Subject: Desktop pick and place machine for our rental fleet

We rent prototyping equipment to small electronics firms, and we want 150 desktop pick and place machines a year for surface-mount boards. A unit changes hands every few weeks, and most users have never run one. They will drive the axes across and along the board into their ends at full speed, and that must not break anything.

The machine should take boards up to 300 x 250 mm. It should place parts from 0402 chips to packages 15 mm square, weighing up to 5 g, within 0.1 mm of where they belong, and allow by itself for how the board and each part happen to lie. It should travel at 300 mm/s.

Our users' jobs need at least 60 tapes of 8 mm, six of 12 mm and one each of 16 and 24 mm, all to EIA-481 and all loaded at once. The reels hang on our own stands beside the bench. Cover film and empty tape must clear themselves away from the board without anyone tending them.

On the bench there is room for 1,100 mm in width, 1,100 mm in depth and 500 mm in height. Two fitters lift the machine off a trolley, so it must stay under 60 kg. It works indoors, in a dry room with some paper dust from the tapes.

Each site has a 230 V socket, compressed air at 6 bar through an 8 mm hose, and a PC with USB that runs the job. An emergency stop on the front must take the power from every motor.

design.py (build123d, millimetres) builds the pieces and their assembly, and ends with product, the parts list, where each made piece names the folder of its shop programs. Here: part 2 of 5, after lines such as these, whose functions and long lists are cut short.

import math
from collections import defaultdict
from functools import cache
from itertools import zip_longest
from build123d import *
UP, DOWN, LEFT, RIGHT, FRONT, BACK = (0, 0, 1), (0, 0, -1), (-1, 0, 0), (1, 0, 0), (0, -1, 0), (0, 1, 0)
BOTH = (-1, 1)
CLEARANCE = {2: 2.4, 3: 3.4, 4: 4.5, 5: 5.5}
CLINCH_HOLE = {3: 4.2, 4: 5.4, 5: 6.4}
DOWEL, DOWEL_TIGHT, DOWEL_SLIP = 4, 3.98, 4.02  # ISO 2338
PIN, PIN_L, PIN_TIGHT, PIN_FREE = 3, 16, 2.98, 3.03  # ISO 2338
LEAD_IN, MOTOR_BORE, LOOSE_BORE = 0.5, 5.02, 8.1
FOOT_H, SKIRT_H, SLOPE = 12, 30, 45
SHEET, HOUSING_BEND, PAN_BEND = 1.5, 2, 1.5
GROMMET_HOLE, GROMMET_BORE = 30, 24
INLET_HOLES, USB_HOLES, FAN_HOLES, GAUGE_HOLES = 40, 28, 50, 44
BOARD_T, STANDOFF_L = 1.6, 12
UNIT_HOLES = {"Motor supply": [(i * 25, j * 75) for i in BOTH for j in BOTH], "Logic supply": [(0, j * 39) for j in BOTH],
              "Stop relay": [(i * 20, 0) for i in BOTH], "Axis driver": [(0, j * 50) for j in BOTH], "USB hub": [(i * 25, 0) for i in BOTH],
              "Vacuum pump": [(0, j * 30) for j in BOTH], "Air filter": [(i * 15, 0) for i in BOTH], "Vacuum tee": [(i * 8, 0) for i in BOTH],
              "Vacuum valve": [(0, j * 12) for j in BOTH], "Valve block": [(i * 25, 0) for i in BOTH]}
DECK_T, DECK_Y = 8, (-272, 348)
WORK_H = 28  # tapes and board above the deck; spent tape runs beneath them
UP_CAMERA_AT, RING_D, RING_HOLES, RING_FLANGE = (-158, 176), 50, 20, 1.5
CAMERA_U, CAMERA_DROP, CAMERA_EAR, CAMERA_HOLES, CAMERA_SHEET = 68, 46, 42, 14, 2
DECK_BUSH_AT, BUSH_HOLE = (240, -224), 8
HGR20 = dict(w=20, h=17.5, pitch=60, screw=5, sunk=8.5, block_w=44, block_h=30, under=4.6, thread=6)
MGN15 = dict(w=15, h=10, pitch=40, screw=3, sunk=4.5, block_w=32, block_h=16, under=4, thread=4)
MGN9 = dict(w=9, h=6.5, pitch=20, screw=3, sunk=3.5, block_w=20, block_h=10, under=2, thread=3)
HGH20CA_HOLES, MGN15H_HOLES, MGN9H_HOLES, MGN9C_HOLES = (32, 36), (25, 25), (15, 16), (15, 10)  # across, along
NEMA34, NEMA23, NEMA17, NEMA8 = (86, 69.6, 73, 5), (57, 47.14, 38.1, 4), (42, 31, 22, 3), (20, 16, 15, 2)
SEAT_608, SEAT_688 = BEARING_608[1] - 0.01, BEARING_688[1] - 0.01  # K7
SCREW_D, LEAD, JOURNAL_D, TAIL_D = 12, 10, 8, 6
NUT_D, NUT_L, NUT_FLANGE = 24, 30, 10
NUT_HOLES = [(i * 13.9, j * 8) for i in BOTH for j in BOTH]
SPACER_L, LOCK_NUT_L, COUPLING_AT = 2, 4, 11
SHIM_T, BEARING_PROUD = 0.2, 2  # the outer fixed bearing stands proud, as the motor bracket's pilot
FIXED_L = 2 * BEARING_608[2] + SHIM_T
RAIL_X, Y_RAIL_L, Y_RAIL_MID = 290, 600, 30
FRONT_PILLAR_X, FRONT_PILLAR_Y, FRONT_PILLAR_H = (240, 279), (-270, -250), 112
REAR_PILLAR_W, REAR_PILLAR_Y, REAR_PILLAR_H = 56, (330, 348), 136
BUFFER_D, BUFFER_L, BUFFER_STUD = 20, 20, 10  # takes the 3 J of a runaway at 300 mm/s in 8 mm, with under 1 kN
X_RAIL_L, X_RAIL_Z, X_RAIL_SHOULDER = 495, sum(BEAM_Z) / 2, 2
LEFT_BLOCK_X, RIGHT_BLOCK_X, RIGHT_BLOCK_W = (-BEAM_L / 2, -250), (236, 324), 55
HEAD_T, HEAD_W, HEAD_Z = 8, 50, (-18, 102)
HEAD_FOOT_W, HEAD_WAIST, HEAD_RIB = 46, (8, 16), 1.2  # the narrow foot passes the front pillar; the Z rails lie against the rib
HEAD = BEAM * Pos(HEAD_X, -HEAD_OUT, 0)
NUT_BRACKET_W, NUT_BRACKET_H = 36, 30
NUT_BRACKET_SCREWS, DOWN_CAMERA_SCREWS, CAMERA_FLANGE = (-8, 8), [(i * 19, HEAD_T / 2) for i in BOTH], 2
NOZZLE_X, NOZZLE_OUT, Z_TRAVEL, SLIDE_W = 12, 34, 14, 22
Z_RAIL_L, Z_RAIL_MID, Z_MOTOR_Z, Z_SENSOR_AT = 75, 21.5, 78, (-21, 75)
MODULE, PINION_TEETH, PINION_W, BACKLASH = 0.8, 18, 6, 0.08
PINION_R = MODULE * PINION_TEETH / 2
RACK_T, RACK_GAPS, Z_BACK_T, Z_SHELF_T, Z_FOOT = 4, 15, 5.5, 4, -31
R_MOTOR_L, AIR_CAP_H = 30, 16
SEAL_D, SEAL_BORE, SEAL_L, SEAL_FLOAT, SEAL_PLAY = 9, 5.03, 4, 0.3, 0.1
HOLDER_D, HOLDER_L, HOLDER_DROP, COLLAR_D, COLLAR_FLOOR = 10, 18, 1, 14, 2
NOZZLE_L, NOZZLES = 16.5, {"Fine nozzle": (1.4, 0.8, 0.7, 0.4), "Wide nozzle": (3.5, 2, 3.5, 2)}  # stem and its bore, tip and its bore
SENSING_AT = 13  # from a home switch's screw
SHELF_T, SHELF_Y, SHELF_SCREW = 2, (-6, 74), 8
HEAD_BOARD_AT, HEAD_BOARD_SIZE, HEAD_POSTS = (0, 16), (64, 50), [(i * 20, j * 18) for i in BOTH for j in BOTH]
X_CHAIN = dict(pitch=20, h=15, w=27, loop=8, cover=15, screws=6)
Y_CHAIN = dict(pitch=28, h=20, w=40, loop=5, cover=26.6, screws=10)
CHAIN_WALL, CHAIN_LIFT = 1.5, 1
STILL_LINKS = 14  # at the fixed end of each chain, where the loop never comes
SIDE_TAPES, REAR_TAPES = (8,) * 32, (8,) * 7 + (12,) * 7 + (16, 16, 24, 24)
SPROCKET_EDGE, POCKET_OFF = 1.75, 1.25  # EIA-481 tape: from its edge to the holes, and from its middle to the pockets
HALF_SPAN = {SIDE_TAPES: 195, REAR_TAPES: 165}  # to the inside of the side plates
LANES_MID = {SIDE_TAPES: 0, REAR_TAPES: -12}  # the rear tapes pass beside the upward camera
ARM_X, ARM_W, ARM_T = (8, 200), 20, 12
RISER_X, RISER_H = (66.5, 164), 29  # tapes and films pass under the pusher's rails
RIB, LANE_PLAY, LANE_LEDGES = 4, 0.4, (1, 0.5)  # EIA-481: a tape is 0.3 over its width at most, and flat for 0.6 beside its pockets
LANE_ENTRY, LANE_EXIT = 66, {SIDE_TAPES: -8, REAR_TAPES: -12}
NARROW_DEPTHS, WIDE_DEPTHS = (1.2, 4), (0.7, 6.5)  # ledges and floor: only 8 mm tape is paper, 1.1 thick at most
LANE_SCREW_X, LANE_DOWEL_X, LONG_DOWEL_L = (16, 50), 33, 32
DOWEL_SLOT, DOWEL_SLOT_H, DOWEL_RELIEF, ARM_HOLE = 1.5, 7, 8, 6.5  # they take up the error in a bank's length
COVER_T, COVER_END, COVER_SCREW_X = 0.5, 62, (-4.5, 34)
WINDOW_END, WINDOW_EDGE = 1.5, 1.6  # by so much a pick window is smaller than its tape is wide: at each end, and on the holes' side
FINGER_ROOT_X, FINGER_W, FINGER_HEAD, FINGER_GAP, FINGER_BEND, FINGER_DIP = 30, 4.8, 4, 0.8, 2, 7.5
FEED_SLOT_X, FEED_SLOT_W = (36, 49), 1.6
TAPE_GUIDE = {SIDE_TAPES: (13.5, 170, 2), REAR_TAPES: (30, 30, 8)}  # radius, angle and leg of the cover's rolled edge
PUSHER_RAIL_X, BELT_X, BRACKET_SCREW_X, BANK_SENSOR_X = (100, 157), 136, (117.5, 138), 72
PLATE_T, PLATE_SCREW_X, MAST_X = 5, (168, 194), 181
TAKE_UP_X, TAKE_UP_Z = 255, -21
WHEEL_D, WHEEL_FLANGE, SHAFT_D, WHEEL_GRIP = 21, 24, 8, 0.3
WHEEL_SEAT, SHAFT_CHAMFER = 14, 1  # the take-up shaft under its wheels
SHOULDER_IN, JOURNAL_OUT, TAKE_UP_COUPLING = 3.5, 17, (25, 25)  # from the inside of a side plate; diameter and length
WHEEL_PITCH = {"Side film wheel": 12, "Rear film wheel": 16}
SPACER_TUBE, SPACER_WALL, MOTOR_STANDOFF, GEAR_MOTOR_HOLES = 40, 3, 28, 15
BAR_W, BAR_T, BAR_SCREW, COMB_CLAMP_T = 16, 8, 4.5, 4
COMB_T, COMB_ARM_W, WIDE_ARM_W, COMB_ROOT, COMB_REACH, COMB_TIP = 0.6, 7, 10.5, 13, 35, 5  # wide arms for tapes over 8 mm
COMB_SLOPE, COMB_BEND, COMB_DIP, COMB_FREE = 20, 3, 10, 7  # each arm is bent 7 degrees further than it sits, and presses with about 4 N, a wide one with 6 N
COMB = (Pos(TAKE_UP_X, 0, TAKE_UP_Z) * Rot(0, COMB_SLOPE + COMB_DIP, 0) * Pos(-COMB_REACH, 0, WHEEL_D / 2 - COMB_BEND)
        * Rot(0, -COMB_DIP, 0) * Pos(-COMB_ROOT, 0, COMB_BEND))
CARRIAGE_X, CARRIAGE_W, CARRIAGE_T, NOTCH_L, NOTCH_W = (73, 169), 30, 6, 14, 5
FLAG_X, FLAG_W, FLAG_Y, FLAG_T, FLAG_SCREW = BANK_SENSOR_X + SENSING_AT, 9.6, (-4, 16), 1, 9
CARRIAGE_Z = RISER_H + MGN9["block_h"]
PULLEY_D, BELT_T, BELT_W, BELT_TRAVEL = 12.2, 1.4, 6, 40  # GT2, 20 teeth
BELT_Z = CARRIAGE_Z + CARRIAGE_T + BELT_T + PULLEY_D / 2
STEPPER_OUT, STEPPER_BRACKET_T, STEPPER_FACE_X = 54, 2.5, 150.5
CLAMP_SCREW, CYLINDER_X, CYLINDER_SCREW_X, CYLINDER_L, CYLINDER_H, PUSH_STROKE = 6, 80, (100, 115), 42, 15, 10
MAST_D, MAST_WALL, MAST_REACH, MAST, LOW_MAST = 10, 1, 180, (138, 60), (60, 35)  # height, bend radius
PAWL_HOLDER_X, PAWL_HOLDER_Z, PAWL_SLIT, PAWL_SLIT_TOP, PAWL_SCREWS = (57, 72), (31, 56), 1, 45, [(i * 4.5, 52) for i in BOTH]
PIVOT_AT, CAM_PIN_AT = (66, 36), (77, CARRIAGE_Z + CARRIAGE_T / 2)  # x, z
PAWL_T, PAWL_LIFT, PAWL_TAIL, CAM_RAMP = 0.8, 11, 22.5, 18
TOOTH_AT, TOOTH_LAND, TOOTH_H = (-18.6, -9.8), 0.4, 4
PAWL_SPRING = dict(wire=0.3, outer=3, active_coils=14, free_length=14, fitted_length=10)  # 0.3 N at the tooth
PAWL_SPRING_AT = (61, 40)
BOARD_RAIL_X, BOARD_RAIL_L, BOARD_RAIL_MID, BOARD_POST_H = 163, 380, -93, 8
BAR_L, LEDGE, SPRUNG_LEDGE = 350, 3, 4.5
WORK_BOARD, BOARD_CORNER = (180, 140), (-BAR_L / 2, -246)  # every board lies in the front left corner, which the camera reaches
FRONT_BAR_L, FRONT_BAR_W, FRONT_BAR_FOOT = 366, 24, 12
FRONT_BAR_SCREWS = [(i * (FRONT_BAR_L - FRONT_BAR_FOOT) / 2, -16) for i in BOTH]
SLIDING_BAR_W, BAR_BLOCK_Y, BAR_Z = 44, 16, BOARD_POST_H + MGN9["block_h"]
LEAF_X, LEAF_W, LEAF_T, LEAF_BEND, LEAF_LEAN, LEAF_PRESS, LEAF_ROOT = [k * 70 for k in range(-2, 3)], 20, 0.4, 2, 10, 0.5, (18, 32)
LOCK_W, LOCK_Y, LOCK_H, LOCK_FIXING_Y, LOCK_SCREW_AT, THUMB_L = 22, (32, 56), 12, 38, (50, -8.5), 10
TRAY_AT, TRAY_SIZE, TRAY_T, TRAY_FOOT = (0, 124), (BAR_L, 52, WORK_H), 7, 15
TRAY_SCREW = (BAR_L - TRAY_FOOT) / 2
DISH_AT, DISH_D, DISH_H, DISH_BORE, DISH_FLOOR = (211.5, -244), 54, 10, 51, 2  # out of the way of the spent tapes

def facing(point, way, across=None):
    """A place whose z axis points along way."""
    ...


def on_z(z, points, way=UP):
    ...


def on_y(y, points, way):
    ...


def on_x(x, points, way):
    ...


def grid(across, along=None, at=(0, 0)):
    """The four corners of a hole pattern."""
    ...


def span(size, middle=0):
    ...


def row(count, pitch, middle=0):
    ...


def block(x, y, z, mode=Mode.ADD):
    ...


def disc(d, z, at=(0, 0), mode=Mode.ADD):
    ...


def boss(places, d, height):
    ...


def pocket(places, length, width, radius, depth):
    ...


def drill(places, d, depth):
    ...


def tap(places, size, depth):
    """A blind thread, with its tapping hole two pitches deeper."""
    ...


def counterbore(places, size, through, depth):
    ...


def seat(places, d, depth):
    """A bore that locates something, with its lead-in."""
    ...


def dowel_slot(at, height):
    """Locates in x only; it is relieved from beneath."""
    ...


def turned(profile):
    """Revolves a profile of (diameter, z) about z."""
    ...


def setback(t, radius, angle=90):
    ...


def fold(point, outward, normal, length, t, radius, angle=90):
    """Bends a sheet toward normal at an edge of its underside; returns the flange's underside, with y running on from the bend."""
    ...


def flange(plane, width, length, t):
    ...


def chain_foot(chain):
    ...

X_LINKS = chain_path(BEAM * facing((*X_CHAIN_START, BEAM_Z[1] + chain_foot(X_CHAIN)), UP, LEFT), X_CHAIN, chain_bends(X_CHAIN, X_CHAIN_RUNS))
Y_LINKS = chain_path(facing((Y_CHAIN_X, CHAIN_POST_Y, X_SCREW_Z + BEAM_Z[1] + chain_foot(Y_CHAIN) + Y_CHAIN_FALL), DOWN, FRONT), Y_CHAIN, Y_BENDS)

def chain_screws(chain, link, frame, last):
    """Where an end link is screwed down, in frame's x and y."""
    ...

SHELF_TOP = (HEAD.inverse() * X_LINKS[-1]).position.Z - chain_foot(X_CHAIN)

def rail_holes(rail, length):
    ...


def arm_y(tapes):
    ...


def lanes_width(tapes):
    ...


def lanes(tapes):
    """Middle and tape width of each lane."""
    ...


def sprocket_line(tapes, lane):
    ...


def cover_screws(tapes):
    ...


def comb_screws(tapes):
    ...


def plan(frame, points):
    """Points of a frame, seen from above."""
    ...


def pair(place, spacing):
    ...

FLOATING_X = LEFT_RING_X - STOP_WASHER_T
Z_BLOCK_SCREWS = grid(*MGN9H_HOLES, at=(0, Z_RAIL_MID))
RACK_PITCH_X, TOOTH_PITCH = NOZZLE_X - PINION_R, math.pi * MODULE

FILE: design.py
@cache
def make_rack(gaps=RACK_GAPS):
    flank, half = math.tan(math.radians(20)), TOOTH_PITCH / 4 + BACKLASH / 2
    half_w, top = SLIDE_W / 2, round(Z_MOTOR_Z + (RACK_GAPS + 1) * TOOTH_PITCH / 2)
    wing = Z_SENSOR_AT[1] - SENSING_AT  # its edge trips the home switch when both nozzles are level
    with BuildPart() as rack:
        with BuildSketch(Plane.XZ):
            Polygon((-half_w, Z_RAIL_MID - 14), (half_w, Z_RAIL_MID - 14), (half_w, Z_RAIL_MID + 14), (RACK_PITCH_X + MODULE, Z_RAIL_MID + 20),
                    (RACK_PITCH_X + MODULE, top), (-4, top), (-4, wing), (-half_w, wing), align=None)
            for z in row(gaps, TOOTH_PITCH, Z_MOTOR_Z):
                Polygon(*[(RACK_PITCH_X + x, z + i * (half + x * flank)) for x, i in ((-1.25 * MODULE, -1), (MODULE, -1), (MODULE, 1), (-1.25 * MODULE, 1))],
                        align=None, mode=Mode.SUBTRACT)
            with Locations(*Z_BLOCK_SCREWS):
                Circle(CLEARANCE[3] / 2, mode=Mode.SUBTRACT)
        extrude(amount=RACK_T / 2, both=True)
    return rack.part


PINION_HUB, PINION_HUB_L = 12, 8


@cache
def make_pinion():
    base, root, tip = PINION_R * math.cos(math.radians(20)), PINION_R - 1.25 * MODULE, PINION_R + MODULE

    def involute(radius):
        pressure = math.acos(min(base / radius, 1))
        return math.tan(pressure) - pressure

    def flank(radius, side):
        angle = (math.pi * MODULE / 2 - BACKLASH) / (2 * PINION_R) + involute(PINION_R) - involute(radius)
        return radius * math.cos(angle), side * radius * math.sin(angle)

    radii = [root] + [base + (tip - base) * k / 3 for k in range(4)]
    with BuildPart() as pinion:
        with BuildSketch():
            Circle(root)
            with PolarLocations(0, PINION_TEETH):
                Polygon((root - 1, 0), *[flank(r, -1) for r in radii], *[flank(r, 1) for r in radii[::-1]], align=None)
        extrude(amount=PINION_W)
        disc(PINION_HUB, (-PINION_HUB_L, 0))
        drill([Pos(0, 0, PINION_W)], MOTOR_BORE, PINION_W + PINION_HUB_L)
        drill([facing((0, PINION_HUB / 2, -PINION_HUB_L / 2), BACK)], 3, PINION_HUB / 2)
    return pinion.part


HOLDER_SCREW_Z, HOLDER_SEAT_L, NOZZLE_BORE, NOZZLE_RING_SEAT = -4, 9, 4.1, (5.5, 1.3)
END_RING_SEAT, HOLDER_HOLE, NOZZLE_BORE_L = (4.4, 0.8), 2, 6.5  # O-ring 2.5 x 1 against the end of the motor's shaft
COLLAR_L, COLLAR_BORE, COLLAR_HOLE, COLLAR_EDGE = HOLDER_L + COLLAR_FLOOR, HOLDER_D - 0.05, 4.3, 1


@cache
def make_nozzle_holder():
    (ring_d, ring_l), (end_d, end_l) = NOZZLE_RING_SEAT, END_RING_SEAT
    with BuildPart() as holder:
        turned([(MOTOR_BORE, 0), (HOLDER_D, 0), (HOLDER_D, LEAD_IN - HOLDER_L), (HOLDER_D - 2 * LEAD_IN, -HOLDER_L), (ring_d, -HOLDER_L),
                (ring_d, ring_l - HOLDER_L), (NOZZLE_BORE, ring_l - HOLDER_L), (NOZZLE_BORE, NOZZLE_BORE_L - HOLDER_L), (HOLDER_HOLE, NOZZLE_BORE_L - HOLDER_L),
                (HOLDER_HOLE, -HOLDER_SEAT_L - end_l), (end_d, -HOLDER_SEAT_L - end_l), (end_d, -HOLDER_SEAT_L), (MOTOR_BORE, -HOLDER_SEAT_L)])
        drill([facing((0, -HOLDER_D / 2, HOLDER_SCREW_Z), FRONT)], 3, HOLDER_D / 2)
    return holder.part


@cache
def make_nozzle_collar():
    with BuildPart() as collar:
        turned([(COLLAR_HOLE, 0), (COLLAR_D - 2 * COLLAR_EDGE, 0), (COLLAR_D, COLLAR_EDGE), (COLLAR_D, COLLAR_L), (COLLAR_BORE, COLLAR_L),
                (COLLAR_BORE, COLLAR_FLOOR), (COLLAR_HOLE, COLLAR_FLOOR)])
        drill([facing((0, -COLLAR_D / 2, COLLAR_L + HOLDER_SCREW_Z), FRONT)], 3.2, COLLAR_D / 2)  # the holder's set screw also pins the collar
    return collar.part


AIR_CAP_SCREWS = [(i * NEMA8[1] / 2, -NEMA8[1] / 2) for i in BOTH]


@cache
def make_air_cap():
    with BuildPart() as cap:
        with BuildSketch():
            RectangleRounded(21, 21, 2)
        extrude(amount=AIR_CAP_H)
        under = [facing((0, 0, 0), DOWN)]
        drill(under, SEAL_D + 2 * SEAL_FLOAT, SEAL_L + SEAL_PLAY)
        drill(under, 5.8, 8)
        drill([Pos(0, 0, AIR_CAP_H)], 5, AIR_CAP_H)
        drill(on_z(AIR_CAP_H, AIR_CAP_SCREWS), CLEARANCE[2], AIR_CAP_H)
    return cap.part


@cache
def make_shaft_seal():
    """A gap seal that floats in the air cap: the vacuum draws it onto the cap's floor, it centres itself on the shaft, and it doesn't rub."""
    with BuildPart() as seal:
        turned([(SEAL_BORE, 0), (SEAL_D, 0), (SEAL_D, SEAL_L), (SEAL_BORE, SEAL_L)])
    return seal.part


@cache
def make_head_shelf():
    back, height = setback(SHELF_T, SHELF_T), SHELF_TOP - HEAD_Z[1]
    with BuildPart() as shelf:
        block(span(HEAD_W), (SHELF_Y[0], SHELF_Y[1] - back), (0, SHELF_T))
        wall = fold((0, SHELF_Y[1] - back, 0), BACK, UP, HEAD_W, SHELF_T, SHELF_T)
        flange(fold(*flange(wall, HEAD_W, height - 2 * back, SHELF_T), HEAD_W, SHELF_T, SHELF_T), HEAD_W, 24, SHELF_T)
        drill(on_z(SHELF_T, [(i * SHELF_SCREW, HEAD_T / 2) for i in BOTH]), CLEARANCE[3], SHELF_T)
        drill(on_z(SHELF_T, plan(Pos(*HEAD_BOARD_AT), HEAD_POSTS)), CLINCH_HOLE[3], SHELF_T)
        drill(on_z(height, chain_screws(X_CHAIN, X_LINKS[-1], HEAD, True)), CLINCH_HOLE[3], SHELF_T)
    return shelf.part


# ---------------------------------------------------------------- tape banks

@cache
def make_bank_arm():
    with BuildPart() as arm:
        block(ARM_X, span(ARM_W), (0, ARM_T))
        block(RISER_X, span(ARM_W), (0, RISER_H))
        drill(on_z(ARM_T, [(x, 0) for x in LANE_SCREW_X]), ARM_HOLE, ARM_T)
        dowel_slot((LANE_DOWEL_X, 0), ARM_T)
        tap(on_z(RISER_H, [(x, 0) for x in (BANK_SENSOR_X, *PUSHER_RAIL_X, *BRACKET_SCREW_X)]), 3, 9)
        drill(on_z(ARM_T, [(MAST_X, 0)]), MAST_D + 0.1, ARM_T)
        drill(on_y(ARM_W / 2, [(x, ARM_T / 2) for x in (*PLATE_SCREW_X, MAST_X)], BACK), 4, ARM_W)
    return arm.part


def lane_block(tapes):
    """A bridge from arm to arm, under which the spent tapes of a side bank run back and off the deck."""
    t, ends, exit_x = WORK_H - ARM_T, [j * arm_y(tapes) for j in BOTH], LANE_EXIT[tapes]
    with BuildPart() as lane_plate:
        with BuildSketch() as outline:
            with Locations((LANE_ENTRY, 0)):
                Rectangle(LANE_ENTRY - ARM_X[0], 2 * ends[1] + ARM_W, align=(Align.MAX, Align.CENTER))
            with Locations((LANE_ENTRY, LANES_MID[tapes])):
                Rectangle(LANE_ENTRY - exit_x, lanes_width(tapes) + 2 * RIB, align=(Align.MAX, Align.CENTER))
            fillet(outline.vertices().group_by(Axis.X)[1].sort_by(Axis.Y)[1:3], 7.5)
        extrude(amount=t)
        with BuildSketch(Plane.YZ.offset(exit_x)) as slots:
            for y, width in lanes(tapes):
                ledge, floor = NARROW_DEPTHS if width == 8 else WIDE_DEPTHS
                with Locations((y, t)):
                    Rectangle(width + LANE_PLAY, 2 * ledge)
                with Locations((y - width / 2 + LANE_LEDGES[0], t)):
                    Rectangle(width - sum(LANE_LEDGES), 2 * floor, align=(Align.MIN, Align.CENTER))
        extrude(slots.sketch, amount=LANE_ENTRY - exit_x, mode=Mode.SUBTRACT)
        drill(on_z(t, [(x, y) for x in LANE_SCREW_X for y in ends]), CLEARANCE[5], t)
        seat(on_z(t, [(LANE_DOWEL_X, ends[0])]), DOWEL_SLIP, t)
        dowel_slot((LANE_DOWEL_X, ends[1]), t)
        tap(on_z(t, cover_screws(tapes)), 2, 4.5)
    return lane_plate.part


@cache
def make_side_lane_block():
    return lane_block(SIDE_TAPES)


@cache
def make_rear_lane_block():
    return lane_block(REAR_TAPES)


@cache
def cover_finger(width):
    """Dips into its lane. A tape pushed in from behind lifts it, and is braked on the ledges with 3.5 to 8 N; the film is peeled back over its tip."""
    length = FINGER_ROOT_X - width / 2 + WINDOW_END
    with BuildPart() as finger:
        blade = fold((FINGER_ROOT_X, WINDOW_EDGE / 2, 0), LEFT, UP, FINGER_W, COVER_T, FINGER_BEND, -FINGER_DIP)
        with BuildSketch(blade) as outline:
            Rectangle(FINGER_W, length, align=(Align.CENTER, Align.MIN))
            with Locations((0, length)):
                Rectangle(width - WINDOW_EDGE - 2 * FINGER_GAP, FINGER_HEAD, align=(Align.CENTER, Align.MAX))
        extrude(outline.sketch, amount=COVER_T)
    return finger.part


def tape_cover(tapes):
    """A pick window, a finger and a slot for the pawl over each lane. The rolled edge turns the spent tapes down: at the sides right round,
    back under the lane block; at the rear onto the deck, along which they run under the tray and the board and out at the front."""
    front, breadth, (radius, angle, leg) = LANE_EXIT[tapes] - 0.5, lanes_width(tapes) + 2 * RIB, TAPE_GUIDE[tapes]
    fingers = [Pos(0, y, 0) * cover_finger(width) for y, width in lanes(tapes)]
    with BuildPart() as cover:
        with BuildSketch():
            with Locations((front, LANES_MID[tapes])):
                Rectangle(COVER_END - front, breadth, align=(Align.MIN, Align.CENTER))
            for y, width in lanes(tapes):
                half, relief = (width - WINDOW_EDGE) / 2, FINGER_ROOT_X + 1
                side = [(WINDOW_END - width / 2, half), (relief, half), (relief, FINGER_W / 2), (FINGER_ROOT_X, FINGER_W / 2)]
                with Locations((0, y + WINDOW_EDGE / 2)):
                    Polygon(*[(x, -across) for x, across in side], *side[::-1], align=None, mode=Mode.SUBTRACT)
            with Locations(*[(sum(FEED_SLOT_X) / 2, sprocket_line(tapes, k)) for k in range(len(tapes))]):
                Rectangle(FEED_SLOT_X[1] - FEED_SLOT_X[0], FEED_SLOT_W, mode=Mode.SUBTRACT)
            with Locations(*cover_screws(tapes)):
                Circle(CLEARANCE[2] / 2, mode=Mode.SUBTRACT)
        extrude(amount=COVER_T)
        flange(fold((front, LANES_MID[tapes], 0), LEFT, UP, breadth, COVER_T, radius, -angle), breadth, leg, COVER_T)
        add(fingers)
    return cover.part


@cache
def make_side_tape_cover():
    return tape_cover(SIDE_TAPES)


@cache
def make_rear_tape_cover():
    return tape_cover(REAR_TAPES)


BAR_ENDS = [((p := (COMB * Pos(i * BAR_SCREW, 0, -BAR_T / 2)).position).X, p.Z) for i in BOTH]
GEAR_MOTOR_SCREWS = grid(2 * GEAR_MOTOR_HOLES, at=(TAKE_UP_X, TAKE_UP_Z))


@cache
def make_side_plate():
    with BuildPart() as plate:
        with BuildSketch(Plane.XZ) as outline:
            Polygon((161, 0), (180, -6), (215, -46), (278, -46), (278, -2), (211, 20), (197, ARM_T), (161, ARM_T), align=None)
            fillet(outline.vertices(), 3)
        extrude(amount=PLATE_T / 2, both=True)
        drill(on_y(PLATE_T / 2, [(TAKE_UP_X, TAKE_UP_Z)], BACK), SEAT_688, PLATE_T)
        drill(on_y(PLATE_T / 2, GEAR_MOTOR_SCREWS + [(x, ARM_T / 2) for x in PLATE_SCREW_X], BACK), CLEARANCE[4], PLATE_T)
        drill(on_y(PLATE_T / 2, BAR_ENDS, BACK), CLEARANCE[3], PLATE_T)
    return plate.part


@cache
def make_motor_spacer():
    with BuildPart() as spacer:
        with BuildSketch():
            Rectangle(SPACER_TUBE, SPACER_TUBE)
            Rectangle(SPACER_TUBE - 2 * SPACER_WALL, SPACER_TUBE - 2 * SPACER_WALL, mode=Mode.SUBTRACT)
        extrude(amount=MOTOR_STANDOFF)
        drill(on_y(SPACER_TUBE / 2, [(5, 7), (5, MOTOR_STANDOFF - 7)], BACK), 7, SPACER_WALL)  # reaches the coupling's screws
    return spacer.part


def comb_bar(tapes):
    with BuildPart() as bar:
        block(span(BAR_W), span(2 * HALF_SPAN[tapes]), (-BAR_T, 0))
        drill(on_z(0, comb_screws(tapes)), 3, BAR_T)
        for j in BOTH:
            tap(on_y(j * HALF_SPAN[tapes], [(i * BAR_SCREW, -BAR_T / 2) for i in BOTH], (0, j, 0)), 3, 8)
    return bar.part


@cache
def make_side_comb_bar():
    return comb_bar(SIDE_TAPES)


@cache
def make_rear_comb_bar():
    return comb_bar(REAR_TAPES)


def comb_clamp(tapes):
    with BuildPart() as clamp:
        block(span(BAR_W), span(lanes_width(tapes), LANES_MID[tapes]), (0, COMB_CLAMP_T))
        drill(on_z(COMB_CLAMP_T, comb_screws(tapes)), CLEARANCE[3], COMB_CLAMP_T)
    return clamp.part


@cache
def make_side_comb_clamp():
    return comb_clamp(SIDE_TAPES)


@cache
def make_rear_comb_clamp():
    return comb_clamp(REAR_TAPES)


@cache
def comb_arm(width):
    with BuildPart() as arm:
        block((0, COMB_ROOT), span(width), (0, COMB_T))
        blade = fold((COMB_ROOT, 0, 0), RIGHT, UP, width, COMB_T, COMB_BEND, -COMB_DIP)
        with BuildSketch(blade) as outline:
            Rectangle(width, COMB_REACH + COMB_TIP, align=(Align.CENTER, Align.MIN))
            chamfer(outline.vertices().group_by(Axis.Y)[-1], 1.5)
        extrude(outline.sketch, amount=COMB_T)
    return arm.part


def film_comb(tapes):
    """A spring arm for each lane nips the film against its wheel, which draws it through to waste, and slips on it once it is taut,
    at a pull above the peel force that EIA-481 allows. One strip for all arms."""
    arms = [Pos(0, y + POCKET_OFF, 0) * comb_arm(COMB_ARM_W if width == 8 else WIDE_ARM_W) for y, width in lanes(tapes)]
    with BuildPart() as comb:
        block(span(BAR_W), span(lanes_width(tapes), LANES_MID[tapes]), (0, COMB_T))
        add(arms)
        drill(on_z(COMB_T, comb_screws(tapes)), CLEARANCE[3], COMB_T)
    return comb.part


@cache
def make_side_film_comb():
    return film_comb(SIDE_TAPES)


@cache
def make_rear_film_comb():
    return film_comb(REAR_TAPES)


WHEEL_GAP, WHEEL_RIM = 0.2, 1.5


def film_wheel(pitch):
    """A polyurethane roller, pushed tight onto its shaft; the flange is at z = 0."""
    width, bore = pitch - WHEEL_GAP, WHEEL_SEAT - WHEEL_GRIP
    with BuildPart() as wheel:
        turned([(bore, 0), (WHEEL_FLANGE, 0), (WHEEL_FLANGE, WHEEL_RIM), (WHEEL_D, WHEEL_RIM), (WHEEL_D, width), (bore, width)])
    return wheel.part


@cache
def make_side_film_wheel():
    return film_wheel(WHEEL_PITCH["Side film wheel"])


@cache
def make_rear_film_wheel():
    return film_wheel(WHEEL_PITCH["Rear film wheel"])


def take_up_shaft(tapes):
    """Bright bar that carries the wheels, with an h6 journal at each end for a 688 bearing and a coupling."""
    shoulder, end = HALF_SPAN[tapes] - SHOULDER_IN, HALF_SPAN[tapes] + JOURNAL_OUT
    half = [(WHEEL_SEAT, shoulder - SHAFT_CHAMFER), (WHEEL_SEAT - 2 * SHAFT_CHAMFER, shoulder), (SHAFT_D, shoulder),
            (SHAFT_D, end - SHAFT_CHAMFER), (SHAFT_D - 2 * SHAFT_CHAMFER, end), (0, end)]
    with BuildPart() as shaft:
        turned([(d, -z) for d, z in half[::-1]] + half)
    return shaft.part


@cache
def make_side_take_up_shaft():
    return take_up_shaft(SIDE_TAPES)


@cache
def make_rear_take_up_shaft():
    return take_up_shaft(REAR_TAPES)


SHAFT_COLLAR, SHAFT_COLLAR_NOSE = (18, 2.9), (10.5, 0.8)  # the nose bears on the inner ring only


@cache
def make_shaft_collar():
    (d, length), (nose_d, nose_l) = SHAFT_COLLAR, SHAFT_COLLAR_NOSE
    with BuildPart() as collar:
        turned([(LOOSE_BORE, 0), (nose_d, 0), (nose_d, nose_l), (d, nose_l), (d, length), (LOOSE_BORE, length)])
    return collar.part


PUSHER_BLOCK_SCREWS = [p for x in PUSHER_RAIL_X for p in grid(*MGN9C_HOLES, at=(x, 0))]
CYLINDER_SCREWS = [(x, 0) for x in CYLINDER_SCREW_X]
CLAMP_SCREWS = [(BELT_X + i * CLAMP_SCREW, 0) for i in BOTH]
CAM_PIN = facing((CAM_PIN_AT[0], CARRIAGE_W / 2, CARRIAGE_T / 2), BACK)


@cache
def make_pusher_carriage():
    """Its forked nose carries the pin that lifts the pawl."""
    with BuildPart() as carriage:
        with BuildSketch():
            with Locations((sum(CARRIAGE_X) / 2, 0)):
                RectangleRounded(CARRIAGE_X[1] - CARRIAGE_X[0], CARRIAGE_W, 2)
            with Locations((CARRIAGE_X[0], 0)):
                SlotOverall(2 * NOTCH_L, NOTCH_W, mode=Mode.SUBTRACT)
        extrude(amount=CARRIAGE_T)
        counterbore(on_z(CARRIAGE_T, PUSHER_BLOCK_SCREWS), 3, CARRIAGE_T, 3.5)
        drill(on_z(CARRIAGE_T, CLAMP_SCREWS + CYLINDER_SCREWS + [(FLAG_X, i * FLAG_SCREW) for i in BOTH]), 3, CARRIAGE_T)
        drill([CAM_PIN], PIN_TIGHT, CARRIAGE_W)
    return carriage.part


@cache
def make_home_flag():
    """Passes 1 mm over the bank's home switch; the slider beside it keeps it from turning."""
    with BuildPart() as flag:
        with BuildSketch():
            with Locations((0, sum(FLAG_Y) / 2)):
                RectangleRounded(FLAG_W, FLAG_Y[1] - FLAG_Y[0], 1.5)
            Circle(CLEARANCE[3] / 2, mode=Mode.SUBTRACT)
        extrude(amount=FLAG_T)
    return flag.part


CLAMP_T = 5


@cache
def make_belt_clamp():
    with BuildPart() as clamp:
        block(span(19), span(18), (0, CLAMP_T))
        block(span(BELT_W + 0.4), span(18), (0, BELT_T - 0.3), Mode.SUBTRACT)
        drill(on_z(CLAMP_T, [(i * CLAMP_SCREW, 0) for i in BOTH]), CLEARANCE[3], CLAMP_T)
    return clamp.part


IDLER_FACE_X, IDLER_FOOT = BELT_X - 5, 5


@cache
def make_idler_post():
    with BuildPart() as post:
        block((113, 143), span(11), (0, IDLER_FOOT))
        block((IDLER_FACE_X - 9, IDLER_FACE_X), span(11), (0, BELT_Z - RISER_H + 6.5))
        drill(on_z(IDLER_FOOT, [(x, 0) for x in BRACKET_SCREW_X]), CLEARANCE[3], IDLER_FOOT)
        drill(on_x(IDLER_FACE_X, [(0, BELT_Z - RISER_H)], RIGHT), 5, 9)
    return post.part


def stepper_bracket(hand):
    """Its foot lies on the arm; slots let the motor tension the belt."""
    t, (frame, square, pilot, screw) = STEPPER_BRACKET_T, NEMA17
    back, foot, axis = setback(t, t), (-5 * hand, 20 * hand), (hand * STEPPER_OUT, BELT_Z - RISER_H)
    with BuildPart() as bracket:
        block((112, STEPPER_FACE_X - back), foot, (0, t))
        fold((STEPPER_FACE_X - back, sum(foot) / 2, 0), RIGHT, UP, abs(foot[1] - foot[0]), t, t)
        with BuildSketch(Plane.YZ.offset(STEPPER_FACE_X)) as upright:
            outline = [(-5, back), (24, back), (24, 1), (STEPPER_OUT + 23, 1), (STEPPER_OUT + 23, axis[1] + 22), (STEPPER_OUT - 24, axis[1] + 22), (-5, 20)]
            Polygon(*[(hand * y, z) for y, z in outline[::hand]], align=None)
            with Locations(axis):
                SlotCenterToCenter(3, pilot + 0.5, mode=Mode.SUBTRACT)
            with Locations(*grid(square, at=axis)):
                SlotCenterToCenter(3, CLEARANCE[screw], mode=Mode.SUBTRACT)
        extrude(upright.sketch, amount=-t)
        drill(on_z(t, [(x, 0) for x in BRACKET_SCREW_X]), CLEARANCE[3], t)
    return bracket.part


@cache
def make_stepper_bracket():
    return stepper_bracket(1)


@cache
def make_left_stepper_bracket():
    return stepper_bracket(-1)


PIVOT = facing((PIVOT_AT[0], PIN_L / 2, PIVOT_AT[1]), BACK)


@cache
def make_pawl_holder():
    with BuildPart() as holder:
        block(PAWL_HOLDER_X, span(PIN_L), PAWL_HOLDER_Z)
        block(PAWL_HOLDER_X, span(PAWL_SLIT), (PAWL_HOLDER_Z[0], PAWL_SLIT_TOP), Mode.SUBTRACT)
        drill([PIVOT], PIN_TIGHT, PIN_L)
        drill(on_z(PAWL_HOLDER_Z[0], [(PAWL_SPRING_AT[0], 0)], DOWN), PAWL_SPRING["outer"] + 0.3, PAWL_SPRING_AT[1] + PAWL_SPRING["fitted_length"] - PAWL_HOLDER_Z[0])
        drill(on_x(PAWL_HOLDER_X[0], PAWL_SCREWS, LEFT), CLEARANCE[3], PAWL_HOLDER_X[1] - PAWL_HOLDER_X[0])
    return holder.part


@cache
def make_pawl():
    """Its tail runs under the carriage's pin. Drawn back, the ramp holds the tooth 1.4 above the cover. Going in, the tooth comes down behind
    one sprocket hole only and feeds 4 mm, while the flat of the tail stops it 0.9 under the top of the thinnest tape. Its sloping back lifts it out."""
    pin, seat_ = ((Vector(point) - Vector(PIVOT_AT)).rotate(Axis.Z, PAWL_LIFT) for point in (CAM_PIN_AT, PAWL_SPRING_AT))
    flat, ramp, level = CAM_PIN_AT[1] - PIN / 2 - PIVOT_AT[1], Vector(1, 0).rotate(Axis.Z, -CAM_RAMP), Vector(1, 0).rotate(Axis.Z, PAWL_LIFT)
    touch, (x, z) = pin + ramp.rotate(Axis.Z, -90) * PIN / 2, TOOTH_AT
    with BuildPart() as pawl:
        with BuildSketch(Plane.XZ):
            Polygon((x, z), (x + TOOTH_LAND, z), (x + TOOTH_LAND + TOOTH_H, z + TOOTH_H), (3, -3.8), (PAWL_TAIL, flat - 3.5), (PAWL_TAIL, flat),
                    touch + ramp * (flat - touch.Y) / ramp.Y, touch - ramp * 1.5, seat_ + level * 3, seat_ - level * 3, (x, -2), align=None)
            Circle(PIN_FREE / 2, mode=Mode.SUBTRACT)
        extrude(amount=PAWL_T / 2, both=True)
    return pawl.part


@cache
def make_pawl_spring():
    outer, inner, length = PAWL_SPRING["outer"], PAWL_SPRING["outer"] - 2 * PAWL_SPRING["wire"], PAWL_SPRING["fitted_length"]
    with BuildPart() as spring:
        turned([(inner, 0), (outer, 0), (outer, length), (inner, length)])
    return spring.part


def mast(height, radius):
    with BuildPart() as tube:
        with BuildLine(Plane.XZ):
            FilletPolyline((0, 0), (0, height), (MAST_REACH, height), radius=radius)
        with BuildSketch():
            Circle(MAST_D / 2)
            Circle(MAST_D / 2 - MAST_WALL, mode=Mode.SUBTRACT)
        sweep()
    return tube.part


@cache
def make_mast():
    return mast(*MAST)


@cache
def make_low_mast():
    return mast(*LOW_MAST)


# ---------------------------------------------------------------- board holder

@cache
def make_front_bar():
    """The board lies in its rebate, against the shoulder at the left end. The rails and the rear bank's spent tapes pass under it."""
    with BuildPart() as bar:
        block(span(FRONT_BAR_L), (-FRONT_BAR_W, 0), (0, WORK_H))
        block(span(FRONT_BAR_L - 2 * FRONT_BAR_FOOT), (-FRONT_BAR_W, 0), (0, BAR_Z), Mode.SUBTRACT)
        block((BOARD_CORNER[0], FRONT_BAR_L / 2), (-LEDGE, 0), (WORK_H - BOARD_T, WORK_H), Mode.SUBTRACT)
        pocket([Pos(BOARD_CORNER[0] + 3.5, 0, WORK_H)], 7, 2 * (LEDGE + 4), 3.2, BOARD_T)  # frees the board's corner
        counterbore(on_z(WORK_H, FRONT_BAR_SCREWS), 4, WORK_H, 9)
        drill(on_z(WORK_H, [(x, -FRONT_BAR_W / 2) for x in row(7, 45)]), 3, WORK_H - BAR_Z)
    return bar.part


SLIDING_BAR_T = WORK_H - BAR_Z
LOCK_FIXINGS = [(i * MGN9C_HOLES[0] / 2, LOCK_FIXING_Y) for i in BOTH]
LOCK_SCREWS = [(i * BOARD_RAIL_X + x, y) for i in BOTH for x, y in LOCK_FIXINGS]
BAR_BLOCK_SCREWS = [p for i in BOTH for p in grid(*MGN9C_HOLES, at=(i * BOARD_RAIL_X, BAR_BLOCK_Y))]
LEAF_SCREWS = [(x, sum(LEAF_ROOT) / 2) for x in LEAF_X]


@cache
def make_sliding_bar():
    t = SLIDING_BAR_T
    with BuildPart() as bar:
        block(span(BAR_L), (0, SLIDING_BAR_W), (0, t))
        block(span(BAR_L), (0, SPRUNG_LEDGE), (t - BOARD_T, t), Mode.SUBTRACT)
        pocket([Pos(x, 24, t) for x in row(10, 29)], 26, 26, 3.5, 1.5)  # for loose chips
        pocket([Pos(x, 0, t) for x in LEAF_X], LEAF_W + 6, 16, 3.5, t)  # room for the leaves of the board spring
        pocket([facing((x, 0, 0), DOWN, RIGHT) for x in LEAF_X], LEAF_W + 6, 2 * LEAF_ROOT[0], 3.5, 2)
        counterbore(on_z(t, BAR_BLOCK_SCREWS + LOCK_SCREWS), 3, t, 4.5)
        tap(on_z(0, LEAF_SCREWS, DOWN), 3, 5.5)
    return bar.part

@cache
def make_board_spring():
    """Each leaf leans over the board's rear edge, and presses it down and into the front bar with 6 N."""
    lean, top = math.radians(LEAF_LEAN), SLIDING_BAR_T + LEAF_T
    corner = LEDGE - LEAF_PRESS + top * math.tan(lean)
    back = setback(LEAF_T, LEAF_BEND, 90 - LEAF_LEAN)
    with BuildPart() as spring:
        block(span(LEAF_X[-1] - LEAF_X[0] + LEAF_W), LEAF_ROOT, (0, LEAF_T))
        for x in LEAF_X:
            block(span(LEAF_W, x), (corner + back, LEAF_ROOT[0]), (0, LEAF_T))
            flange(fold((x, corner + back, 0), FRONT, UP, LEAF_W, LEAF_T, LEAF_BEND, 90 - LEAF_LEAN), LEAF_W, (top + 1) / math.cos(lean) - back, LEAF_T)
        drill(on_z(LEAF_T, LEAF_SCREWS), CLEARANCE[3], LEAF_T)
    return spring.part


@cache
def make_rail_clamp():
    """Straddles a board rail. The thumb screw pinches the rail's foot against the far cheek, so the slider feels none of its force."""
    with BuildPart() as clamp:
        block(span(LOCK_W), LOCK_Y, (-LOCK_H, 0))
        block(span(MGN9["w"] + 0.1), LOCK_Y, (-LOCK_H, MGN9["h"] + 0.5 - MGN9["block_h"]), Mode.SUBTRACT)
        tap(on_z(0, LOCK_FIXINGS), 3, 7)
        drill(on_x(LOCK_W / 2, [LOCK_SCREW_AT], RIGHT), 3, LOCK_W)
    return clamp.part


@cache
def make_chip_tray():
    length, width, height = TRAY_SIZE
    with BuildPart() as tray:
        block(span(length), span(width), (0, height))
        block(span(length - 2 * TRAY_FOOT), span(width), (0, height - TRAY_T), Mode.SUBTRACT)  # the rear bank's spent tapes run under it
        pocket([Pos(x, y, height) for x in row(13, 16) for y in row(3, 16)], 13, 13, 2.5, 1.5)
        counterbore(on_z(height, [(i * TRAY_SCREW, 0) for i in BOTH]), 4, height, 9)
    return tray.part


@cache
def make_reject_dish():
    with BuildPart() as dish:
        turned([(CLEARANCE[4], 0), (DISH_D, 0), (DISH_D, DISH_H), (DISH_BORE, DISH_H), (DISH_BORE, DISH_FLOOR), (CLEARANCE[4], DISH_FLOOR)])
    return dish.part


# ---------------------------------------------------------------- standard parts

def hexagon(across_flats, z, mode=Mode.ADD):
    with BuildSketch(Plane.XY.offset(min(z))) as outline:
        RegularPolygon(across_flats / 2, 6, major_radius=False)
    extrude(outline.sketch, amount=abs(z[1] - z[0]), mode=mode)


@cache
def make_screw(standard, d, length):
    key = {2: 1.5, 3: 2.5, 4: 3, 5: 4}[d]
    with BuildPart() as screw:
        disc(d, (-length, 0))
        if standard == "ISO4762":
            disc({2: 3.8, 3: 5.5, 4: 7, 5: 8.5}[d], (0, d))
            hexagon(key, (0.45 * d, d), Mode.SUBTRACT)
        elif standard == "ISO7380":
            turned([(0, 0), (1.9 * d, 0), (1.9 * d, 0.08 * d), (1.5 * d, 0.35 * d), (0.8 * d, 0.55 * d), (0, 0.55 * d)])
            hexagon(0.6 * d, (0.2 * d, d), Mode.SUBTRACT)
        elif standard == "ISO7045":
            turned([(0, 0), (2 * d, 0), (2 * d, 0.36 * d), (1.2 * d, 0.8 * d), (0, 0.8 * d)])
        elif standard == "ISO10642":
            turned([(0, 0), (0, -0.62 * d), (d, -0.62 * d), (2.24 * d, 0)])
            hexagon(0.6 * d, (-0.44 * d, 0), Mode.SUBTRACT)
        else:
            hexagon(d / 2, (-0.39 * length, 0), Mode.SUBTRACT)
    return screw.part


@cache
def make_ring(outside, bore, length, start=0):
    with BuildPart() as ring:
        disc(outside, (start, start + length))
        if bore:
            disc(bore, (start, start + length), mode=Mode.SUBTRACT)
    return ring.part


@cache
def make_nut(d, across_flats, height):
    with BuildPart() as nut:
        hexagon(across_flats, (0, height))
        disc(d, (0, height), mode=Mode.SUBTRACT)
    return nut.part


@cache
def make_clinch_nut(d):
    outside, height = {3: (6.3, 1.5), 4: (7.9, 2), 5: (8.7, 2)}[d]
    with BuildPart() as nut:
        disc(outside, (0, height))
        disc(CLINCH_HOLE[d], (-0.9, 0))
        disc(d, (-0.9, height), mode=Mode.SUBTRACT)
    return nut.part


def make_inner_ring(bore, outside, width):
    return make_ring(bore + 0.32 * (outside - bore), bore, width)


def make_outer_ring(bore, outside, width):
    return make_ring(outside, bore + 0.36 * (outside - bore), width)


@cache
def make_o_ring(bore, cord):
    with BuildPart() as ring:
        Torus((bore + cord) / 2, cord / 2)
    return ring.part


@cache
def make_foot():
    with BuildPart() as foot:
        turned([(CLEARANCE[5], 0), (32, 0), (27, -FOOT_H), (12, -FOOT_H), (12, -5), (CLEARANCE[5], -5)])
    return foot.part


@cache
def make_grommet():
    with BuildPart() as grommet:
        turned([(GROMMET_BORE, 2), (36, 2), (36, 0), (GROMMET_HOLE, 0), (GROMMET_HOLE, -SHEET), (32, -SHEET), (GROMMET_HOLE - 1, -SHEET - 3), (GROMMET_BORE, -SHEET - 3)])
    return grommet.part


# ---------------------------------------------------------------- guides and drives: rails run along y, shafts along z

def rail_section(rail, play=0):
    w, h = rail["w"] / 2 + play, rail["h"]
    side = [(w, 0), (w, 0.45 * h - play), (w - 0.12 * h, 0.57 * h - play), (w - 0.12 * h, 0.68 * h - play), (w, 0.8 * h - play), (w, h + play)]
    return side + [(-x, z) for x, z in side[::-1]]


def rail(size, length):
    with BuildPart() as guide:
        with BuildSketch(Plane.XZ):
            Polygon(*rail_section(size), align=None)
        extrude(amount=length / 2, both=True)
        counterbore(on_z(size["h"], [(0, y) for y in rail_holes(size, length)]), size["screw"], size["h"], size["sunk"])
    return guide.part


def carriage(size, y, holes=None, smaller=0):
    with BuildPart() as slider:
        block(span(size["block_w"] - 2 * smaller), y, (size["under"], size["block_h"] - smaller))
        with BuildSketch(Plane.XZ) as way:
            Polygon(*rail_section(size, 0.05), align=None)
        extrude(way.sketch, amount=50, both=True, mode=Mode.SUBTRACT)
        if holes:
            drill(on_z(size["block_h"], grid(*holes)), size["screw"], size["thread"])
    return slider.part


@cache
def make_y_rail():
    return rail(HGR20, Y_RAIL_L)


@cache
def make_y_carriage():
    return carriage(HGR20, span(50.5), HGH20CA_HOLES)


@cache
def make_y_end_cap():
    return carriage(HGR20, (25.25, 35.75), smaller=0.5)


@cache
def make_y_wiper():
    return carriage(HGR20, (35.75, 38.75), smaller=2)


@cache
def make_grease_nipple():
    with BuildPart() as nipple:
        hexagon(8, (0, 4))
        turned([(0, 4), (4.5, 4), (4.5, 6.5), (6.5, 8), (6.5, 9), (4, 11), (0, 11)])
    return nipple.part


@cache
def make_buffer():
    with BuildPart() as buffer:
        disc(BUFFER_D, (0, BUFFER_L))
        disc(6, (-BUFFER_STUD, 0))
    return buffer.part


@cache
def make_x_rail():
    return rail(MGN15, X_RAIL_L)


@cache
def make_x_carriage():
    return carriage(MGN15, span(58.8), MGN15H_HOLES)


@cache
def make_small_rail(length):
    return rail(MGN9, length)


@cache
def make_z_carriage():
    return carriage(MGN9, span(39.9), MGN9H_HOLES)


@cache
def make_small_carriage():
    return carriage(MGN9, span(28.9), MGN9C_HOLES)


Y_SCREW_L = REAR_PILLAR_Y[1] + BEARING_PROUD - FRONT_PILLAR_Y[1]
X_SCREW_L = RIGHT_BLOCK_X[1] + BEARING_PROUD - FLOATING_X
SCREW_THREAD_L = COUPLING_AT - 0.5


@cache
def make_ball_screw(length):
    """Ends machined to order; z = 0 is the outer face of the fixed bearings, and length reaches the floating one."""
    with BuildPart() as screw:
        disc(SCREW_D, (1 - length, -FIXED_L))
        disc(JOURNAL_D, (-length - 8, SCREW_THREAD_L))
        disc(TAIL_D, (SCREW_THREAD_L, 24))
    return screw.part


@cache
def make_ball_nut():
    with BuildPart() as nut:
        disc(40, (0, NUT_FLANGE))
        block(span(40), span(NUT_BRACKET_H), (0, NUT_FLANGE), Mode.INTERSECT)
        disc(NUT_D, (-NUT_L, 0))
        disc(SCREW_D + 0.1, (-NUT_L, NUT_FLANGE), mode=Mode.SUBTRACT)
        drill(on_z(NUT_FLANGE, NUT_HOLES), CLEARANCE[4], NUT_FLANGE)
    return nut.part


@cache
def make_coupling(d, length, first, second):
    with BuildPart() as coupling:
        disc(d, (0, length))
        for z in (length / 3, 2 * length / 3):
            with Locations((0, 0, z)):
                add(make_ring(d + 1, d - 1.5, 0.8, -0.4), mode=Mode.SUBTRACT)
        disc(first, (0, length / 2), mode=Mode.SUBTRACT)
        disc(second, (length / 2, length), mode=Mode.SUBTRACT)
    return coupling.part


def motor_body(frame, z, corner):
    with BuildSketch(Plane.XY.offset(z[0])) as outline:
        Rectangle(frame, frame)
        chamfer(outline.vertices(), corner)
    extrude(outline.sketch, amount=z[1] - z[0])


def seams(frame, heights, depth, width):
    for z in heights:
        with BuildSketch(Plane.XY.offset(z)) as seam:
            Rectangle(frame + 2, frame + 2)
            Rectangle(frame - 2 * depth, frame - 2 * depth, mode=Mode.SUBTRACT)
        extrude(seam.sketch, amount=width, mode=Mode.SUBTRACT)


@cache
def make_axis_motor(size, length, flange_t, shaft):
    """A closed-loop stepper: flange at z = 0, the encoder under the rear cover, the plugs on top of it."""
    frame, square, pilot, screw = size
    with BuildPart() as motor:
        motor_body(frame, (-length, 0), 2)
        with Locations(*[(x, y, -flange_t) for x, y in grid(frame)]):
            Box(frame - square + 2.2 * screw, frame - square + 2.2 * screw, length, align=(Align.CENTER, Align.CENTER, Align.MAX), mode=Mode.SUBTRACT)
        seams(frame, (-length + 28, -length + 42, -flange_t - 10), 0.8, 1)
        block(span(30), (frame / 2 - 1, frame / 2 + 8), (-length + 2, -length + 26))
        disc(pilot, (0, 1.6))
        drill(on_z(0, grid(square)), CLEARANCE[screw], flange_t)
        disc(shaft + 0.1, (-length + 10, 2), mode=Mode.SUBTRACT)
    return motor.part


@cache
def make_motor_shaft(d, z, flat=0, bore=0):
    with BuildPart() as shaft:
        disc(d, z)
        if flat:
            block(span(d), (d / 2 - 0.5, d), (z[1] - flat, z[1]), Mode.SUBTRACT)
        if bore:
            disc(bore, z, mode=Mode.SUBTRACT)
    return shaft.part


STEPPER_L = 34


@cache
def make_stepper():
    frame, square, pilot, screw = NEMA17
    with BuildPart() as motor:
        motor_body(frame, (-STEPPER_L, 0), 4)
        seams(frame, (9 - STEPPER_L, -8), 0.4, 0.5)
        disc(pilot, (0, 2))
        drill(on_z(0, grid(square)), screw, 4.5)
        disc(5.1, (2 - STEPPER_L, 2), mode=Mode.SUBTRACT)
    return motor.part


@cache
def make_r_motor():
    frame, square, pilot, screw = NEMA8
    with BuildPart() as motor:
        motor_body(frame, (-R_MOTOR_L, 0), 0.6)
        disc(pilot, (0, 1.5))
        drill(on_z(0, grid(square)) + on_z(-R_MOTOR_L, grid(square), DOWN), screw, 4.5)
        disc(5.1, (-R_MOTOR_L, 2), mode=Mode.SUBTRACT)
    return motor.part


@cache
def make_gear_motor(length):
    with BuildPart() as motor:
        motor_body(56, (-length + 22, 0), 9)
        disc(54, (-length, -length + 22))
        disc(44, (-length, 1 - length), mode=Mode.SUBTRACT)
        drill(on_z(0, grid(2 * GEAR_MOTOR_HOLES)), 4, 9)
        disc(SHAFT_D + 0.1, (-25, 0), mode=Mode.SUBTRACT)
    return motor.part


@cache
def make_pulley():
    with BuildPart() as pulley:
        turned([(5, -5), (16, -5), (16, -3.5), (PULLEY_D, -3.5), (PULLEY_D, 3.5), (16, 3.5), (16, 11), (5, 11)])
        drill([facing((0, 8, 7.5), BACK)], 3, 8)
    return pulley.part


@cache
def make_idler():
    with BuildPart() as idler:
        turned([(8.1, -4.3), (16, -4.3), (16, -3.4), (PULLEY_D, -3.4), (PULLEY_D, 3.4), (16, 3.4), (16, 4.3), (8.1, 4.3)])
    return idler.part


@cache
def make_belt(tapes):
    centres = 2 * arm_y(tapes) + STEPPER_OUT
    with BuildPart() as belt:
        with BuildSketch(Plane.YZ):
            SlotCenterToCenter(centres, PULLEY_D + 2 * BELT_T)
            SlotCenterToCenter(centres, PULLEY_D, mode=Mode.SUBTRACT)
        extrude(amount=BELT_W / 2, both=True)
    return belt.part


CYLINDER_SUNK, ELBOW_X, ELBOW_Y, ELBOW_Z = 4, CYLINDER_X + CYLINDER_L - 5, 6.5, 4
NEEDLE_D, NEEDLE_H = 4, 12  # a throttle in each hose elbow sets the speed of the push
CYLINDER_RODS = [(i * 6, CYLINDER_H / 2) for i in BOTH]


@cache
def make_cylinder():
    x = (CYLINDER_X, CYLINDER_X + CYLINDER_L)
    with BuildPart() as body:
        block(x, span(22), (0, CYLINDER_H))
        chamfer(body.edges().filter_by(Axis.X).group_by(Axis.Z)[-1], 1.5)
        drill(on_x(x[0], CYLINDER_RODS, LEFT), 4.1, CYLINDER_L - 4)
        counterbore(on_z(CYLINDER_H, CYLINDER_SCREWS), 3, CYLINDER_H, CYLINDER_SUNK)
        for i in BOTH:  # hose elbows
            block(span(5, ELBOW_X), span(5, i * ELBOW_Y), (CYLINDER_H, CYLINDER_H + ELBOW_Z + 2.5))
            boss([facing((ELBOW_X, i * ELBOW_Y, CYLINDER_H + ELBOW_Z), RIGHT)], 4, 6)
            boss([Pos(ELBOW_X, i * ELBOW_Y, CYLINDER_H)], NEEDLE_D, NEEDLE_H)
    return body.part


CYLINDER_Z = CARRIAGE_Z + CARRIAGE_T
PAWL_HOLES = on_x(PAWL_HOLDER_X[1], [(y, z - CYLINDER_Z) for y, z in PAWL_SCREWS], LEFT)


@cache
def make_cylinder_rods():
    with BuildPart() as rods:
        block((PAWL_HOLDER_X[1], CYLINDER_X - 1), span(22), (3, PAWL_HOLDER_Z[1] - CYLINDER_Z))
        boss(on_x(CYLINDER_X - 1, CYLINDER_RODS, RIGHT), 4, CYLINDER_L - 4)
        drill(PAWL_HOLES, 3, 6)
    return rods.part


def chain_link(chain, foot=0, last=False, hole_depth=CHAIN_WALL):
    """Holes at x = 0, pins a pitch on; foot: the side on which an end link has its floor."""
    pitch, h, half, wall = chain["pitch"], chain["h"], chain["w"] / 2, CHAIN_WALL
    inside, middle = half - 2 * wall - 0.2, (h / 2 + 0.3, pitch - h / 2 - 0.3)
    with BuildPart() as link:
        for i in BOTH:
            for y, x in ((half, 0), (inside + wall, pitch)):
                with BuildSketch(Plane.XZ.offset(i * y)) as cheek:
                    with Locations((x, 0)):
                        Circle(h / 2)
                    with Locations(((x + pitch / 2) / 2, 0)):
                        Rectangle(pitch / 2, h)
                extrude(cheek.sketch, amount=-i * wall)
            block(middle, (i * inside, i * half), span(h))
        boss([facing((pitch, i * (inside + wall), 0), (0, i, 0)) for i in BOTH], h / 3, wall)
        drill([facing((0, i * half, 0), (0, i, 0)) for i in BOTH], h / 3 + 0.2, hole_depth)
        if foot:
            x = (middle[0], pitch + 6) if last else (-6, middle[1])
            block(x, span(2 * inside + 1), (foot * (h / 2 - 1.5), foot * chain_foot(chain)))
            drill(on_z(chain_foot(chain), [(pitch * last, i * chain["screws"]) for i in BOTH]), CLEARANCE[3], 2 * chain_foot(chain))
        else:
            block(middle, span(2 * inside), (h / 2 - wall, h / 2))
            block(middle, span(2 * inside), (-h / 2, wall - h / 2))
            block(span(chain["cover"], pitch / 2), span(2 * inside - 0.4), (-h / 2, wall - h / 2))
    return link.part


def still_run(chain, places, foot):
    """The fixed end and the links that never bend, as one piece."""
    link = chain_link(chain, hole_depth=0.5)
    with BuildPart() as run:
        add([chain_link(chain, foot)] + [places[0].inverse() * place * link for place in places[1:STILL_LINKS]])
    return run.part


@cache
def make_x_run():
    return still_run(X_CHAIN, X_LINKS, -1)


@cache
def make_y_run():
    return still_run(Y_CHAIN, Y_LINKS, 1)


@cache
def make_x_link(foot=0, last=False):
    return chain_link(X_CHAIN, foot, last)


@cache
def make_y_link(foot=0, last=False):
    return chain_link(Y_CHAIN, foot, last)


# ---------------------------------------------------------------- electrics and air

@cache
def make_home_switch():
    """Screwed down at the origin; its raised end senses steel within 2.5 mm."""
    with BuildPart() as switch:
        block(span(8), (-5, 8), (0, 5))
        block(span(8), span(10, SENSING_AT), (0, 8))
        drill([Pos(0, 0, 5)], CLEARANCE[3], 5)
    return switch.part


@cache
def make_cable_clip():
    with BuildPart() as clip:
        block(span(12), span(12), (0, 1))
        block(span(6), span(5.5), (1, 5.5))
        drill([facing((3, 0, 3), RIGHT)], 2.7, 6)
    return clip.part


@cache
def make_nozzle(stem, stem_bore, tip, bore):
    with BuildPart() as nozzle:
        turned([(2, 8), (4, 8), (4, 0), (9, 0), (9, -2), (5, -3), (5, -7), (stem, -11), (stem, 1 - NOZZLE_L), (tip, -NOZZLE_L),
                (bore, -NOZZLE_L), (stem_bore, 0.5 - NOZZLE_L), (stem_bore, -7), (2, -6)])
    return nozzle.part


@cache
def make_fitting():
    with BuildPart() as fitting:
        turned([(2.5, -4), (5, -4), (5, 0), (8, 0), (8, 11), (6, 11), (6, 12), (8, 12), (8, 13), (4, 13), (4, 3), (2.5, 3)])
    return fitting.part


@cache
def make_mast_sleeve():
    with BuildPart() as sleeve:
        turned([(MAST_D - 0.3, -16), (14, -16), (14, 2), (11, 8), (7, 8), (7, 0), (MAST_D - 0.3, 0)])
    return sleeve.part


@cache
def make_cable_bush(bore):
    with BuildPart() as bush:
        turned([(bore, -1.5), (12, -1.5), (12, 0), (BUSH_HOLE + 0.2, 0), (BUSH_HOLE + 0.2, 5), (bore, 5)])
    return bush.part


@cache
def make_thumb_screw():
    with BuildPart() as screw:
        disc(3, (-THUMB_L, 0))
        disc(12, (0, 2.5))
    return screw.part


UP_CAMERA_HOLES = on_z(0, [(i * CAMERA_HOLES, 0) for i in BOTH], DOWN)


@cache
def make_down_camera():
    """Hangs under the head plate, 38 behind the nozzles."""
    with BuildPart() as camera:
        block(span(30), span(30), (-15, 0))
        block(span(HEAD_FOOT_W), span(HEAD_T), (-CAMERA_FLANGE, 0))
        disc(14, (-22, -15))
        disc(28, (-27, -22))
        disc(11, (-27, -21), mode=Mode.SUBTRACT)
        drill(on_z(0, [(x, 0) for x, _ in DOWN_CAMERA_SCREWS]), CLEARANCE[3], CAMERA_FLANGE)
    return camera.part


@cache
def make_up_camera():
    with BuildPart() as camera:
        block(span(36), span(36), (0, 14))
        disc(16, (14, 36))
        disc(10, (34, 36), mode=Mode.SUBTRACT)
        drill(UP_CAMERA_HOLES, 3, 6)
    return camera.part


@cache
def make_ring_light():
    with BuildPart() as light:
        turned([(28, -RING_FLANGE), (62, -RING_FLANGE), (62, 0), (RING_D, 0), (RING_D, DECK_T), (47, DECK_T), (32, 1.5), (28, 1.5)])
        drill(on_z(0, [(i * RING_HOLES, i * RING_HOLES) for i in BOTH]), CLEARANCE[3], RING_FLANGE)
    return light.part


UNIT_SIZE = {"Motor supply": (115, 215, 30), "Logic supply": (97, 129, 30), "Stop relay": (56, 36, 48), "Axis driver": (75, 118, 34), "USB hub": (70, 34, 14),
             "Vacuum pump": (46, 100, 8), "Air filter": (44, 18, 6), "Vacuum tee": (28, 22, 18), "Vacuum valve": (18, 40, 26), "Valve block": (66, 40, 16)}


@cache
def make_unit(name):
    w, d, h = UNIT_SIZE[name]
    with BuildPart() as unit:
        block(span(w), span(d), (0, h))
        if name.endswith("supply"):  # terminal strip at the rear end
            block(span(w - 6), (d / 2 - 16, d / 2), (16, h), Mode.SUBTRACT)
            drill(on_z(h, [(0, -d / 8)]), 56, 1.5)
        elif name == "Axis driver":  # fins on top, plug-in terminals on the left
            for x in row(8, 8):
                block(span(4, x), span(d), (h - 7, h), Mode.SUBTRACT)
            block((-w / 2 - 10, -w / 2), span(100), (6, 20))
        elif name == "Vacuum pump":
            boss([facing((0, -d / 2, 26), BACK)], 38, 60)
            block(span(w), (10, d / 2), (0, 58))
        elif name == "Air filter":
            boss([facing((-w / 2, 0, 13), RIGHT)], 18, w)
        elif name == "Valve block":
            for x in row(3, 20):
                block(span(18, x), span(62), (h, h + 24))
        drill(on_z(0, UNIT_HOLES[name], DOWN), 4, 5.5)
    return unit.part


@cache
def make_panel_socket(w, h, depth, holes, mouth):
    """A socket that is screwed behind its wall, whose outside is z = 0."""
    with BuildPart() as socket:
        block(span(holes + 8), span(h + 4), (-SHEET - 5, -SHEET))
        block(span(w), span(h), (-depth, 0.5))
        block(span(mouth[0]), span(mouth[1]), (-depth / 2, 0.5), Mode.SUBTRACT)
        drill(pair(Pos(0, 0, -SHEET), holes), 3, 5)
    return socket.part


@cache
def make_regulator():
    with BuildPart() as regulator:
        block(span(GAUGE_HOLES + 8), span(34), (-42, -SHEET))
        disc(32, (-SHEET, 8))
        disc(28, (6, 8), mode=Mode.SUBTRACT)
        drill(pair(Pos(0, 0, -SHEET), GAUGE_HOLES), 3, 6)
    return regulator.part
